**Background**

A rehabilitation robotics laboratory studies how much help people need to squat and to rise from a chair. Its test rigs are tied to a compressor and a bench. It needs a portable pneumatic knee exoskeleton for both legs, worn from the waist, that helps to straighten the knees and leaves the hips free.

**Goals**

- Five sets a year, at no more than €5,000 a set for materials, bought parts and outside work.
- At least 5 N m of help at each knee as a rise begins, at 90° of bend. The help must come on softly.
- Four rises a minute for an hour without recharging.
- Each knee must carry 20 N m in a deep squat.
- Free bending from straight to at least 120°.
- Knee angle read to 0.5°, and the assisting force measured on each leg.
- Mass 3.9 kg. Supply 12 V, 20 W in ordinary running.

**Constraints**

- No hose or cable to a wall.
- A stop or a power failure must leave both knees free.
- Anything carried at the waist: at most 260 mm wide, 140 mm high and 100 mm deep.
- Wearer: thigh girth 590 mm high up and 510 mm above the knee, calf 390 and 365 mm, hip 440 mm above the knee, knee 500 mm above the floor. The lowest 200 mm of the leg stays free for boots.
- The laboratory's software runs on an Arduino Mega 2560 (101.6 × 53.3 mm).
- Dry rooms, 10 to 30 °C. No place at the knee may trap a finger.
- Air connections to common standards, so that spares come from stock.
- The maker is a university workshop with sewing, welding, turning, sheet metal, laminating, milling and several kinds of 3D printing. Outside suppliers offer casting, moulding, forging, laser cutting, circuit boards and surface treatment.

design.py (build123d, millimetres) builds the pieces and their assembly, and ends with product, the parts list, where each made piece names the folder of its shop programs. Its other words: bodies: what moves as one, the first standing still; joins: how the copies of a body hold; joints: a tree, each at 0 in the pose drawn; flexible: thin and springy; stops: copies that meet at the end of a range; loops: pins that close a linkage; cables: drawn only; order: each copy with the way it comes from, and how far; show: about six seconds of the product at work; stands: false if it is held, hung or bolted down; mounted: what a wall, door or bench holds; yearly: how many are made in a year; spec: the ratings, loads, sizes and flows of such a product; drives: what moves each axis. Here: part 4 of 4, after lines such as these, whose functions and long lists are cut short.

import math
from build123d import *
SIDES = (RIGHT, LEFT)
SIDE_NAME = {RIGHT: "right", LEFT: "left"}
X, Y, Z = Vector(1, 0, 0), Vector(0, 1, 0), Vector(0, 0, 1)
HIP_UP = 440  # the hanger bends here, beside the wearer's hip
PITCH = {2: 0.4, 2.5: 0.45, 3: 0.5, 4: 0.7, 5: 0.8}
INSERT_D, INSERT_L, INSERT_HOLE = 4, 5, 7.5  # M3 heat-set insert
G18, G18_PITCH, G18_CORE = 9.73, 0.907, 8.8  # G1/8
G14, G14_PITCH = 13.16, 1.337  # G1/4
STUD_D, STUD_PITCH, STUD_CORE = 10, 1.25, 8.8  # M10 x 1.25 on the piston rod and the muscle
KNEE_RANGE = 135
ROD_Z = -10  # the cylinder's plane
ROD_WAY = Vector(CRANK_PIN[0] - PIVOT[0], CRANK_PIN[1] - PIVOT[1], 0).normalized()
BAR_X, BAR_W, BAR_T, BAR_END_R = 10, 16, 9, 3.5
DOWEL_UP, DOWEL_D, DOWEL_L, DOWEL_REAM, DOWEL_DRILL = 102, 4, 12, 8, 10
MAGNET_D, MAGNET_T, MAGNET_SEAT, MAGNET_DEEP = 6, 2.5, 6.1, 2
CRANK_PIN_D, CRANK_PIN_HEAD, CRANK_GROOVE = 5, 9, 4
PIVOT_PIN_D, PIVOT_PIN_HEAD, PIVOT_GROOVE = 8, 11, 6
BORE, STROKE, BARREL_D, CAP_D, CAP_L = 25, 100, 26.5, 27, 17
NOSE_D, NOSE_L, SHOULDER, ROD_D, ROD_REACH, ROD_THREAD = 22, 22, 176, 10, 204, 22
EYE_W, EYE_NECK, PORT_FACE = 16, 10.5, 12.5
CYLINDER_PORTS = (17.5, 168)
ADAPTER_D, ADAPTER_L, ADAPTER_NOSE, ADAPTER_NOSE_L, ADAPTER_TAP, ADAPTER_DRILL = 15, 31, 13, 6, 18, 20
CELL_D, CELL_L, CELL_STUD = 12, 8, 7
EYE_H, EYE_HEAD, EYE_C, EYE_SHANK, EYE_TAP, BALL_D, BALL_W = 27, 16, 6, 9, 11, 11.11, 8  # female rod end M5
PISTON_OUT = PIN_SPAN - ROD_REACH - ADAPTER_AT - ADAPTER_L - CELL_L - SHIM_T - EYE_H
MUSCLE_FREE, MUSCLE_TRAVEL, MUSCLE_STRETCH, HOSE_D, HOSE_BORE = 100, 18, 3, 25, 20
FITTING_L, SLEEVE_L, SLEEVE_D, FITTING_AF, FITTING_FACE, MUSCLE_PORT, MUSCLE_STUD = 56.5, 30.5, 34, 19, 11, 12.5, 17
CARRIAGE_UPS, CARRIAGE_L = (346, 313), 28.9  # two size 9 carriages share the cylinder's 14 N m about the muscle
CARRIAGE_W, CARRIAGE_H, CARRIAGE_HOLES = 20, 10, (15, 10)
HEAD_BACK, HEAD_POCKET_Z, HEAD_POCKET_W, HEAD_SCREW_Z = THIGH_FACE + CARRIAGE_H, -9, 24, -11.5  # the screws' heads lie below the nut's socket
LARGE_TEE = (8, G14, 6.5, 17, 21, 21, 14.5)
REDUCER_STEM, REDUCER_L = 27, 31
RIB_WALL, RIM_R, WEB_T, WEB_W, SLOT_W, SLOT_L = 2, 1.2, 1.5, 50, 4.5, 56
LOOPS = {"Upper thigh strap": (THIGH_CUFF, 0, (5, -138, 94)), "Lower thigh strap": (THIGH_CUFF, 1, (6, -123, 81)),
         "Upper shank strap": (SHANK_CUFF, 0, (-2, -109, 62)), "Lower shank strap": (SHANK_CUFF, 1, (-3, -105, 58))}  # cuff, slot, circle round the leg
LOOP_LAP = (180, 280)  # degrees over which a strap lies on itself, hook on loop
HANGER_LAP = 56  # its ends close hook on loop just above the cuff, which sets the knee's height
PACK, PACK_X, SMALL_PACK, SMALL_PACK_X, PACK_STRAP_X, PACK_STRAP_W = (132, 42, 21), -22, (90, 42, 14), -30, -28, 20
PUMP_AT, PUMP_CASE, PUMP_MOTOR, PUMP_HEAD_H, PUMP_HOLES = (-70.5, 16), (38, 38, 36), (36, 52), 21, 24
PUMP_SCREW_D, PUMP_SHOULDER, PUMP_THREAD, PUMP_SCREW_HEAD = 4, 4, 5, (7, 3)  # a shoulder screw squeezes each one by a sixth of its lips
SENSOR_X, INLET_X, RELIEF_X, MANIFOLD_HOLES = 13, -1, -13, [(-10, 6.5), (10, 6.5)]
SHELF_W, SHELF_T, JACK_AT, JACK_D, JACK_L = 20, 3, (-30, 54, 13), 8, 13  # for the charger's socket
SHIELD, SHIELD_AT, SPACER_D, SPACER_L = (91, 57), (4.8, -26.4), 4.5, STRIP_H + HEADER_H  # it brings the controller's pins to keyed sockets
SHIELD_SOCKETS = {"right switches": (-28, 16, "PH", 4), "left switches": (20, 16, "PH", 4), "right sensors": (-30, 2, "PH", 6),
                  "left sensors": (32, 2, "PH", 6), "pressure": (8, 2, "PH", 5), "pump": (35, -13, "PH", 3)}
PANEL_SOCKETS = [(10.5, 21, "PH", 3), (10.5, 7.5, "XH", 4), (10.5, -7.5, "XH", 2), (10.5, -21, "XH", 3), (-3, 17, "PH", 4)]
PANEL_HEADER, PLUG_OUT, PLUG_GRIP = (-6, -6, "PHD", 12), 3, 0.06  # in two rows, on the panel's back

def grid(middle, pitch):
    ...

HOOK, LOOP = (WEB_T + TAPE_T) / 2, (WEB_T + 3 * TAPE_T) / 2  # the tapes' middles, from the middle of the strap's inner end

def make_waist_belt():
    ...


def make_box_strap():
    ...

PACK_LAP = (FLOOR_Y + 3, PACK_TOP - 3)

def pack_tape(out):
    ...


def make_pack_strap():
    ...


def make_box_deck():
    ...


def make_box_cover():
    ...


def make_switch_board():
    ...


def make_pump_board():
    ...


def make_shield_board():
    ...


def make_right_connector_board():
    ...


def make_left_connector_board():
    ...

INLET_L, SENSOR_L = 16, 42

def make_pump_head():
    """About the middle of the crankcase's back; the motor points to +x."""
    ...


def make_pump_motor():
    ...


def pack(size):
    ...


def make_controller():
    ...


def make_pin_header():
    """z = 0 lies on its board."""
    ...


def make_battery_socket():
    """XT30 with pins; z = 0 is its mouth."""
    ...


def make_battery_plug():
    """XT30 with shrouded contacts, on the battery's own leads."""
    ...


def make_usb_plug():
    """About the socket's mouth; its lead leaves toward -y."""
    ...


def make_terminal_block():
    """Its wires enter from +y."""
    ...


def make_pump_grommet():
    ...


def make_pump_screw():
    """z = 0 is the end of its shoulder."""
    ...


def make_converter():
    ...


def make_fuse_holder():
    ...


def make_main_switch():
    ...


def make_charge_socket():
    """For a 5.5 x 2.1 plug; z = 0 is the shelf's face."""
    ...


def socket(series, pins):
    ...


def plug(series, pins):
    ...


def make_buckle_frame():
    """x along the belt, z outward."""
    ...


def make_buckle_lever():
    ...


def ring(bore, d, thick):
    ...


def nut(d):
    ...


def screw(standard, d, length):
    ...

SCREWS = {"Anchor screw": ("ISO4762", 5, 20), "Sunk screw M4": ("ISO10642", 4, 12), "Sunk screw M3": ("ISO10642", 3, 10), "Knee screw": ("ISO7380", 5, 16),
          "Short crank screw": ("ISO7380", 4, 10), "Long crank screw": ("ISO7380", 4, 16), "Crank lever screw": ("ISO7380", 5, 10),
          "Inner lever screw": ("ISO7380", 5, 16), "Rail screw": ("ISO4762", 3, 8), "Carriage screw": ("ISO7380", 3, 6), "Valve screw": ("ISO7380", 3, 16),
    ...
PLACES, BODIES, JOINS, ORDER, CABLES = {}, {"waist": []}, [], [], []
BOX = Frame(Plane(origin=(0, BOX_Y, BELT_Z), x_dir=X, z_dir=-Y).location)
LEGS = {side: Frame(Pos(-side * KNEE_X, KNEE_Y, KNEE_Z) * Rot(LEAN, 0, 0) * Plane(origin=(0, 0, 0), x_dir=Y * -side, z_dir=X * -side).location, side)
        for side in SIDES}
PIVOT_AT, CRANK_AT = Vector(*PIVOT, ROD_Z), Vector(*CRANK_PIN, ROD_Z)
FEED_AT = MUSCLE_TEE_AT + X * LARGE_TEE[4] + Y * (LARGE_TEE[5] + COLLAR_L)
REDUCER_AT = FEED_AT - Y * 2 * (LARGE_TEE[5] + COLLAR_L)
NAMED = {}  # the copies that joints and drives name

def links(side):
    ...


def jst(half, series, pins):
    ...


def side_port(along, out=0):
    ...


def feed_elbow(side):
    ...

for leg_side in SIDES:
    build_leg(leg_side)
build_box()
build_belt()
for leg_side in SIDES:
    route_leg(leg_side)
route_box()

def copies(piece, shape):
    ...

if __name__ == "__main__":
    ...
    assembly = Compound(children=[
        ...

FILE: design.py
        *copies("Right connector board", make_right_connector_board()),  # Right connector board
        *copies("Socket 3", socket("XH", 3)),  # Socket 3
        *copies("Plug 3", plug("XH", 3)),  # Plug 3
        *copies("Socket 2", socket("XH", 2)),  # Socket 2
        *copies("Plug 2", plug("XH", 2)),  # Plug 2
        *copies("Left connector board", make_left_connector_board()),  # Left connector board
        *copies("Switch board", make_switch_board()),  # Switch board
        *copies("Socket 4", socket("XH", 4)),  # Socket 4
        *copies("Plug 4", plug("XH", 4)),  # Plug 4
        *copies("Small socket 3", socket("PH", 3)),  # Small socket 3
        *copies("Small plug 3", plug("PH", 3)),  # Small plug 3
        *copies("Small socket 4", socket("PH", 4)),  # Small socket 4
        *copies("Small plug 4", plug("PH", 4)),  # Small plug 4
        *copies("Small socket 5", socket("PH", 5)),  # Small socket 5
        *copies("Small plug 5", plug("PH", 5)),  # Small plug 5
        *copies("Small socket 6", socket("PH", 6)),  # Small socket 6
        *copies("Small plug 6", plug("PH", 6)),  # Small plug 6
        *copies("Double socket 12", socket("PHD", 12)),  # Double socket 12
        *copies("Double plug 12", plug("PHD", 12)),  # Double plug 12
        *copies("Shield board", make_shield_board()),  # Shield board
        *copies("Pin header", make_pin_header()),  # Pin header
        *copies("Shield spacer", ring(3.2, SPACER_D, SPACER_L)),  # Shield spacer
        *copies("Pump board", make_pump_board()),  # Pump board
        *copies("Terminal block", make_terminal_block()),  # Terminal block
        *copies("Box deck", make_box_deck()),  # Box deck
        *copies("Controller", make_controller()),  # Controller
        *copies("USB plug", make_usb_plug()),  # USB plug
        *copies("Step-up converter", make_converter()),  # Step-up converter
        *copies("Charge socket", make_charge_socket()),  # Charge socket
        *copies("Thin nut M8", nut(JACK_D)),  # Thin nut M8
        *copies("Main switch", make_main_switch()),  # Main switch
        *copies("Pump grommet", make_pump_grommet()),  # Pump grommet
        *copies("Pump screw", make_pump_screw()),  # Pump screw
        *copies("Pump head", make_pump_head()),  # Pump head
        *copies("Pump motor", make_pump_motor()),  # Pump motor
        *copies("Fuse holder", make_fuse_holder()),  # Fuse holder
        *copies("Drive battery", pack(PACK)),  # Drive battery
        *copies("Battery socket", make_battery_socket()),  # Battery socket
        *copies("Battery plug", make_battery_plug()),  # Battery plug
        *copies("Logic battery", pack(SMALL_PACK)),  # Logic battery
        *copies("Pack strap", make_pack_strap()),  # Pack strap
        *copies("Pack hook tape", pack_tape(HOOK)),  # Pack hook tape
        *copies("Pack loop tape", pack_tape(LOOP)),  # Pack loop tape
        *copies("Box cover", make_box_cover()),  # Box cover
        *copies("Buckle frame", make_buckle_frame()),  # Buckle frame
        *copies("Buckle lever", make_buckle_lever()),  # Buckle lever
        *copies("Box strap", make_box_strap()),  # Box strap
        *copies("Waist belt", make_waist_belt()),  # Waist belt
        *copies("Carriage screw", screw(*SCREWS["Carriage screw"])),  # Carriage screw
        *copies("Knee screw", screw(*SCREWS["Knee screw"])),  # Knee screw
        *copies("Encoder screw", screw(*SCREWS["Encoder screw"])),  # Encoder screw
        *copies("Encoder board screw", screw(*SCREWS["Encoder board screw"])),  # Encoder board screw
        *copies("Sunk screw M4", screw(*SCREWS["Sunk screw M4"])),  # Sunk screw M4
        *copies("Shank lever screw", screw(*SCREWS["Shank lever screw"])),  # Shank lever screw
        *copies("Sunk screw M3", screw(*SCREWS["Sunk screw M3"])),  # Sunk screw M3
        *copies("Anchor screw", screw(*SCREWS["Anchor screw"])),  # Anchor screw
        *copies("Amplifier screw", screw(*SCREWS["Amplifier screw"])),  # Amplifier screw
        *copies("Rail screw", screw(*SCREWS["Rail screw"])),  # Rail screw
        *copies("Short crank screw", screw(*SCREWS["Short crank screw"])),  # Short crank screw
        *copies("Long crank screw", screw(*SCREWS["Long crank screw"])),  # Long crank screw
        *copies("Crank lever screw", screw(*SCREWS["Crank lever screw"])),  # Crank lever screw
        *copies("Inner lever screw", screw(*SCREWS["Inner lever screw"])),  # Inner lever screw
        *copies("Valve screw", screw(*SCREWS["Valve screw"])),  # Valve screw
        *copies("Shank cuff screw", screw(*SCREWS["Shank cuff screw"])),  # Shank cuff screw
        *copies("Board screw", screw(*SCREWS["Board screw"])),  # Board screw
        *copies("Shield screw", screw(*SCREWS["Shield screw"])),  # Shield screw
        *copies("Pump valve screw", screw(*SCREWS["Pump valve screw"])),  # Pump valve screw
        *copies("Manifold screw", screw(*SCREWS["Manifold screw"])),  # Manifold screw
        *copies("Cover screw", screw(*SCREWS["Cover screw"])),  # Cover screw
    ])

ALUMINIUM, NYLON, WEBBING = "aluminium 7075-T6", "PA12", "#1c1c1e fabric"
BRIGHT, BLACK, BLUE = "aluminium", "#202022 plastic", "#1e8fe0 plastic"


def made(material, finish, *names, **words):
    return {name: {"folder": name.lower().replace(" ", "_"), "material": material, "finish": finish, **words} for name in names}


def handed(*names):
    return [f"{hand} {name}" for name in names for hand in ("Right", "Left")]


def bought(name, material, finish, grams, *threads):
    return {"bought": name, "material": material, "finish": finish, "grams": grams, **({"threads": list(threads)} if threads else {})}


def thread(male, d, pitch, start, way, length):
    return {"male": male, "d": d, "pitch": pitch, "from": list(Vector(start)), "to": list(Vector(start) + way * length)}


def leg_joints(side):
    f, word = LEGS[side], SIDE_NAME[side]
    thigh, shank, head, barrel, rod = links(side)
    joint = lambda name, kind, on, moves, at, axis, **words: {"name": f"{word} {name}", "type": kind, "on": on, "moves": moves, "at": list(f.point(at)),
                                                              "axis": list(axis), **words}
    return [
        # There is no hip joint. The wearer's thigh carries the module, and the webbing bends any way, past 80 deg too as the box rides up
        joint("hanger", "hinge", "waist", thigh, (BAR_X, HIP_UP, -42), -X, range=[-15, 80], flexes=NAMED[side]["hanger"], holds_by="load"),
        # The piston's stroke is shared: the knee has all its range with the muscle relaxed, and 107 deg with it charged.
        joint("knee", "hinge", thigh, shank, (0, 0, ROD_Z), X, range=[0, KNEE_RANGE], after={f"{word} muscle": 0}),
        joint("muscle", "slide", thigh, head, (BAR_X, sum(CARRIAGE_UPS) / 2, HEAD_BACK), f.way(-Y), range=[-MUSCLE_STRETCH, MUSCLE_TRAVEL],
              after={f"{word} knee": 65}),
        joint("pivot", "hinge", head, barrel, PIVOT_AT, X),
        joint("piston", "slide", barrel, rod, PIVOT_AT + ROD_WAY * SHOULDER, f.way(ROD_WAY), range=[-PISTON_OUT, STROKE - PISTON_OUT])]


def air_ways(side):
    """Through the manifold to a leg's feed tube, and through that leg's tee to its valves."""
    inlet = side_port(INLET_X, INLET_L - 2)
    ways = [(BOX, inlet, feed_elbow(side) + Y * 2), (LEGS[side], FEED_AT - Y * 4, REDUCER_AT - Y * (REDUCER_STEM + REDUCER_L - 2))]
    return [{"of": "air", "bar": 6, "in": list(f.point(start)), "out": list(f.point(end)), "bore": 2} for f, start, end in ways]


def both(**moves):
    return {f"{SIDE_NAME[side]} {joint}": value for joint, value in moves.items() for side in SIDES}


CYLINDER = "round air cylinder 25 x 100, ISO 6432, 10 bar"
MUSCLE = "pneumatic muscle actuator 20 x 100, radial ports G1/4, 6 bar"
GUIDE = "profile rail and carriage miniature 9, standard, two carriages, 90 long, 1.86 kN"
EYE = "female rod end M5, right-hand, bore 5, 5.3 kN"
VALVE = "fast solenoid valve 3/2, normally open, pressure-balanced poppet, 4 mm push-in, 24 V 1.25 W, 8 bar"
PUMP = "piston air pump 12 V 12 W, 20 l/min, 3.5 bar"
TEE_4, TEE_8, REDUCER = "push-in tee G1/8, 4 mm tube, 10 bar", "push-in tee G1/4, 8 mm tube, 10 bar", "push-in reducer, 8 mm stem to 4 mm tube, 10 bar"
BUCKLE = "cam buckle for 50 mm webbing, acetal"
SOCKETS = sorted({(series, pins) for _, _, series, pins in (*PANEL_SOCKETS, PANEL_HEADER, *SHIELD_SOCKETS.values())})
TAPE_GRAMS = 0.0003  # a mm2
TAPES = {**{name: (WEB_W, round(math.radians(LOOP_LAP[1] - LOOP_LAP[0]) * leg[2])) for name, (_, _, leg) in LOOPS.items()},
         "Hanger strap": (WEB_W, HANGER_LAP), "Pack strap": (PACK_STRAP_W, round(PACK_LAP[1] - PACK_LAP[0]))}
BRIGHT_SCREWS = ("Knee screw", "Anchor screw", "Valve screw")
PORT_STUD = thread(True, G18, G18_PITCH, (0, 0, 0), -Z, 5.5)

product = {
    "name": "Pneumatic knee exoskeleton",
    "yearly": 5,  # a laboratory's batch
    "pieces": {
        **made(ALUMINIUM, BRIGHT, "Thigh lever", "Shank lever", "Muscle anchor", "Slide stop", *handed("upper hinge", "lower hinge")),
        **made("aluminium 6061-T6", BRIGHT, "Rod adapter", threads=[thread(False, STUD_D, STUD_PITCH, (0, 0, 0), Z, ADAPTER_TAP),
                                                                    thread(False, 5, PITCH[5], (0, 0, ADAPTER_L), -Z, ADAPTER_L - ADAPTER_DRILL)]),
        **made("aluminium 6061-T6", BRIGHT, "Manifold"),
        **made("stainless steel 303", "stainless steel", "Knee pin", "Crank pin", "Pivot pin"),  # not magnetic: the knee pin carries the encoder's magnet
        **made(NYLON, BLACK, "Thigh cuff", "Lever cover", "Encoder holder",
               *handed("shank cuff", "head bracket", "outer crank", "inner crank", "knee guard")),
        **made(NYLON, "#dcd9a0 plastic", "Amplifier holder", "Amplifier lid"),
        **made("PETG", BLACK, "Box tray", "Box deck", "Box cover"),
        **made("fabric", WEBBING, *LOOPS, "Hanger strap", "Waist belt", "Box strap", "Pack strap"),
        **made("foam", "black foam", "Thigh pad", "Shank pad"),
        **made("FR4", "green plastic", "Encoder board", "Switch board", "Pump board", "Shield board"),
        **made("FR4", "black plastic", *handed("connector board")),
        "Cylinder barrel": bought(CYLINDER, "stainless steel 304 and aluminium", "stainless steel", 128,
                                  *[thread(False, G18, G18_PITCH, (PORT_FACE, 0, z), -X, 6.5) for z in CYLINDER_PORTS]),
        "Cylinder rod": bought(CYLINDER, "stainless steel", "chrome", 110, thread(True, STUD_D, STUD_PITCH, (0, 0, ROD_REACH), Z, ROD_THREAD)),
        "Muscle fitting": bought(MUSCLE, "aluminium", BRIGHT, 88, thread(True, STUD_D, STUD_PITCH, (0, 0, 0), -Z, MUSCLE_STUD),
                                 thread(False, G14, G14_PITCH, (FITTING_FACE, 0, MUSCLE_PORT), -X, 9)),
        "Muscle hose": bought(MUSCLE, "rubber CR with aramid cords", "black rubber", 24),
        "Port plug": bought("screw plug G1/4 with seal", "aluminium", "zinc steel", 5, thread(True, G14, G14_PITCH, (0, 0, 0), -Z, 6.5)),
        "Rail": bought(GUIDE, "bearing steel", "ground steel", 34),
        "Carriage": bought(GUIDE, "bearing steel", "ground steel", 16,
                           *[thread(False, 3, PITCH[3], (*at, CARRIAGE_H), -Z, 3) for at in grid((0, 0), CARRIAGE_HOLES)]),
        "Cell shim": bought("shim ring 5 x 10 x 0.5, steel, DIN 988", "steel strip, cold rolled", "steel", 0.23),
        "Load cell": bought("miniature in-line load cell 100 kg, M5 studs, 5 V bridge", "stainless steel", "#2f8fd0 paint", 9,
                            thread(True, 5, PITCH[5], (0, 0, 0), -Z, CELL_STUD), thread(True, 5, PITCH[5], (0, 0, CELL_L), Z, CELL_STUD)),
        "Rod end": bought(EYE, "zinc steel", "zinc steel", 12.2, thread(False, 5, PITCH[5], (0, 0, -EYE_H), Z, EYE_TAP)),
        "Rod end ball": bought(EYE, "bearing steel", "chrome", 3.8),
        "Knee bush": bought("flanged plain bush 12 x 14 x 15, flange 20, plastic", "filled pa6 with solid lubricant", "#d6c93c plastic", 1.12),
        "Thrust washer": bought("plain thrust washer 12 x 18 x 0.5, plastic", "filled pa6 with solid lubricant", "#d6c93c plastic", 0.1),
        "Valve body": bought(VALVE, "PBT-GF30", "#ececea plastic", 21.4),
        "Valve collar": bought(VALVE, "acetal (POM)", BLUE, 0.2),
        "Valve coil": bought(VALVE, "copper and steel in plastic", "#45474c plastic", 38),
        "Blanking plug": bought("push-in blanking plug 4 mm", "PBT-GF30", BLACK, 0.3),
        "Cylinder relief": bought("miniature relief valve, 8 bar, 60 l/min, on a 4 mm push-in stem", "aluminium", "black anodised aluminium", 2),
        "Small tee stud": bought(TEE_4, "brass", "nickel", 7, PORT_STUD),
        "Small tee": bought(TEE_4, "PBT-GF30", BLACK, 3.5),
        "Small tee collar": bought(TEE_4, "acetal (POM)", BLUE, 0.2),
        "Large tee stud": bought(TEE_8, "brass", "nickel", 13, thread(True, G14, G14_PITCH, (0, 0, 0), -Z, LARGE_TEE[2])),
        "Large tee": bought(TEE_8, "PBT-GF30", BLACK, 7),
        "Large tee collar": bought(TEE_8, "acetal (POM)", BLUE, 0.4),
        "Reducer stem": bought(REDUCER, "PBT-GF30", BLUE, 2),
        "Reducer": bought(REDUCER, "PBT-GF30", BLACK, 3.5),
        "Reducer collar": bought(REDUCER, "acetal (POM)", BLUE, 0.2),
        "Elbow": bought("push-in elbow G1/8 to 8 mm tube, 10 bar", "brass and PBT", BLUE, 13, PORT_STUD),
        "Inlet fitting": bought("push-in fitting M5 to 4 mm tube, round, hexagon socket, 10 bar", "brass", "nickel", 3,
                                thread(True, 5, PITCH[5], (0, 0, 0), -Z, 4)),
        "Pressure sensor": bought("pressure sensor 0 to 10 bar, G1/8, 5 V, analogue", "stainless steel", "stainless steel", 42, PORT_STUD),
        "Relief valve": bought("relief valve G1/8, 6 bar", "brass", "brass", 18, PORT_STUD),
        "Pump head": bought(PUMP, "PA6-GF30", "#ececea plastic", 110,
                            *[thread(False, 3, PITCH[3], (*at, 0), Z, 6) for at in grid((0, 0), (PUMP_HOLES, PUMP_HOLES))]),
        "Pump motor": bought(PUMP, "steel", "zinc steel", 200),
        "Pump grommet": {**bought("rubber grommet for a 6 mm hole, 6 x 4, 1.5 mm panel", "rubber", "black rubber", 0.23), "flexible": True},
        "Pump screw": bought("shoulder screw 4 x 4, M3, 12.9", "alloy steel 12.9", "blackened steel", 1.5, thread(True, 3, PITCH[3], (0, 0, 0), -Z, PUMP_THREAD)),
        "Drive battery": bought("lithium polymer battery 3S 11.1 V 3.3 Ah, with protection and balancing board and thermistor", "lithium polymer cells",
                                "#8a8d92 plastic", 255),
        "Logic battery": bought("lithium polymer power pack 5 V 2.5 Ah, with protection, thermistor, charger and button", "lithium polymer cell in ABS", BLACK,
                                75),
        "Controller": bought("microcontroller module Arduino Mega 2560, 5 V 1 W", "FR4", "#0f7f86 plastic", 37),
        "Step-up converter": bought("step-up converter module 12 V to 24 V, 1 A", "FR4", "#2857a8 plastic", 12),
        "Load cell amplifier": bought("strain gauge amplifier module, 19.5 mm disc, 24 V, 0 to 5 V out", "FR4", "green plastic", 3),
        "Fuse holder": bought("in-line holder with 3 A blade fuse", "PA6 V0", BLACK, 7),
        "Main switch": {"bought": "SWITCH rocker"},
        "Charge socket": {"bought": "JACK 5.5x2.1"},
        "USB plug": bought("USB plug, USB-B, right-angled, moulded on a 3 mm cable, 2 A", "PVC and tinned steel", BLACK, 5),
        "Terminal block": bought("screw terminal block for boards, 6 poles at 5 mm, 1.5 mm2, 10 A", "pa66 and brass", "green plastic", 5.3),
        **{name: {**bought(f"cable tie 2.5 x {length}, nylon, 80 N", "pa66", BLACK, grams), "flexible": True}
           for name, length, grams in (("Cable tie", 100, 0.3), ("Harness tie", 100, 0.2), ("Lead tie", 100, 0.2))},
        **{strap.replace("strap", f"{tape} tape"): bought(f"sew-on {tape} tape {wide} x {long}, nylon", "fabric", WEBBING, round(wide * long * TAPE_GRAMS, 1))
           for strap, (wide, long) in TAPES.items() for tape in ("hook", "loop")},
        **{jst("socket", *kind): bought("board socket JST {}, {} pins, 2 A".format(*kind), "PA6 V0", "white plastic", 0.4) for kind in SOCKETS},
        **{jst("plug", *kind): bought("cable plug JST {}, {} pins, 2 A".format(*kind), "PA6 V0", "white plastic", 0.3) for kind in SOCKETS},
        "Angled socket": bought("board socket JST PH, 3 pins, side entry, 2 A", "PA6 V0", "white plastic", 0.4),
        "Pin header": bought("shield connector, a male strip of 8 at 2.54 mm, 3 A", "PBT-GF30 and brass", BLACK, 0.6),
        "Shield spacer": bought("round spacer M3 x 11, plain, outside 4.5, nylon", "pa66", "white plastic", 0.1),
        "Battery socket": bought("cable connector XT30, male, 15 A", "PA6 V0 and brass", "#e8c020 plastic", 1),
        "Battery plug": bought("cable connector XT30, female, 15 A", "PA6 V0 and brass", "#e8c020 plastic", 1),
        "Buckle frame": bought(BUCKLE, "acetal (POM)", BLACK, 13),
        "Buckle lever": bought(BUCKLE, "acetal (POM)", "#34363a plastic", 12),
        "Encoder magnet": {"bought": f"MAGNET {MAGNET_D}x{MAGNET_T}"},  # magnetised across its diameter

        "Dowel": {"bought": f"ISO2338 {DOWEL_D}x{DOWEL_L}"},
        "Insert": {"bought": f"INSERT M3x{INSERT_L}"},
        "Pivot clip": {"bought": f"DIN6799 {PIVOT_GROOVE}"},
        "Crank clip": {"bought": f"DIN6799 {CRANK_GROOVE}"},
        "Thin nut M10": {"bought": "ISO4035 M10x1.25"},
        "Thin nut M8": {"bought": "ISO4035 M8x1"},
        **{name: {"bought": f"{standard} {'M' * (standard != 'TAPPING')}{d}x{length}", "finish": "zinc steel" if name in BRIGHT_SCREWS else "blackened steel"}
           for name, (standard, d, length) in SCREWS.items()},
    },
    "bodies": BODIES,
    "joins": JOINS,
    "joints": [joint for side in SIDES for joint in leg_joints(side)],
    "loops": [{"between": [links(side)[4], links(side)[1]], "at": list(LEGS[side].point(CRANK_AT)), "axis": list(X)} for side in SIDES],
    "stops": [{"joint": f"{SIDE_NAME[side]} {joint}", "at": at, "between": NAMED[side][pair]}
              for side in SIDES
              for joint, at, pair in (("knee", 0, "plates"), ("knee", KNEE_RANGE, "plates"),
                                      ("muscle", -MUSCLE_STRETCH, "top_stop"), ("muscle", MUSCLE_TRAVEL, "low_stop"))],
    "drives": [drive for side in SIDES for drive in (
        # 491 mm2 on the 50 mm arm: rated on the pump's charge, peak at 8 bar. The arm is 24 mm at 0 deg, and only the wearer bends the knee
        {"joint": f"{SIDE_NAME[side]} knee", "by": NAMED[side]["cylinder"], "rated": 7, "peak": 19.6, "speed": 180},
        # The muscles are the air tanks, and shorten as the pump fills them. At 3.3 bar the pull falls to nothing over 18 mm; rated is halfway
        {"joint": f"{SIDE_NAME[side]} muscle", "by": NAMED[side]["muscle"], "rated": 400, "peak": 1500, "speed": 3})],
    "cables": CABLES,
    "order": ORDER,
    "show": [{"move": both(hanger=78, knee=100, muscle=0), "seconds": 1.6},
             {"move": both(hanger=78, knee=100, muscle=18), "seconds": 1.2},
             {"move": both(hanger=0, knee=0, muscle=12), "seconds": 1.6},
             {"move": both(hanger=55, knee=75, muscle=15), "seconds": 1},
             {"move": both(hanger=0, knee=0, muscle=0), "seconds": 1}],
    "stands": False,
    "mounted": ["Waist belt-1"],  # nothing is bolted down: the wearer holds the belt and the eight straps
    "spec": {"grams": 3900, "volts": 12, "watts": 20, "loads": [{"joint": f"{SIDE_NAME[side]} knee", "newton_metres": 20} for side in SIDES],
             "flows": [flow for side in SIDES for flow in air_ways(side)]},
}
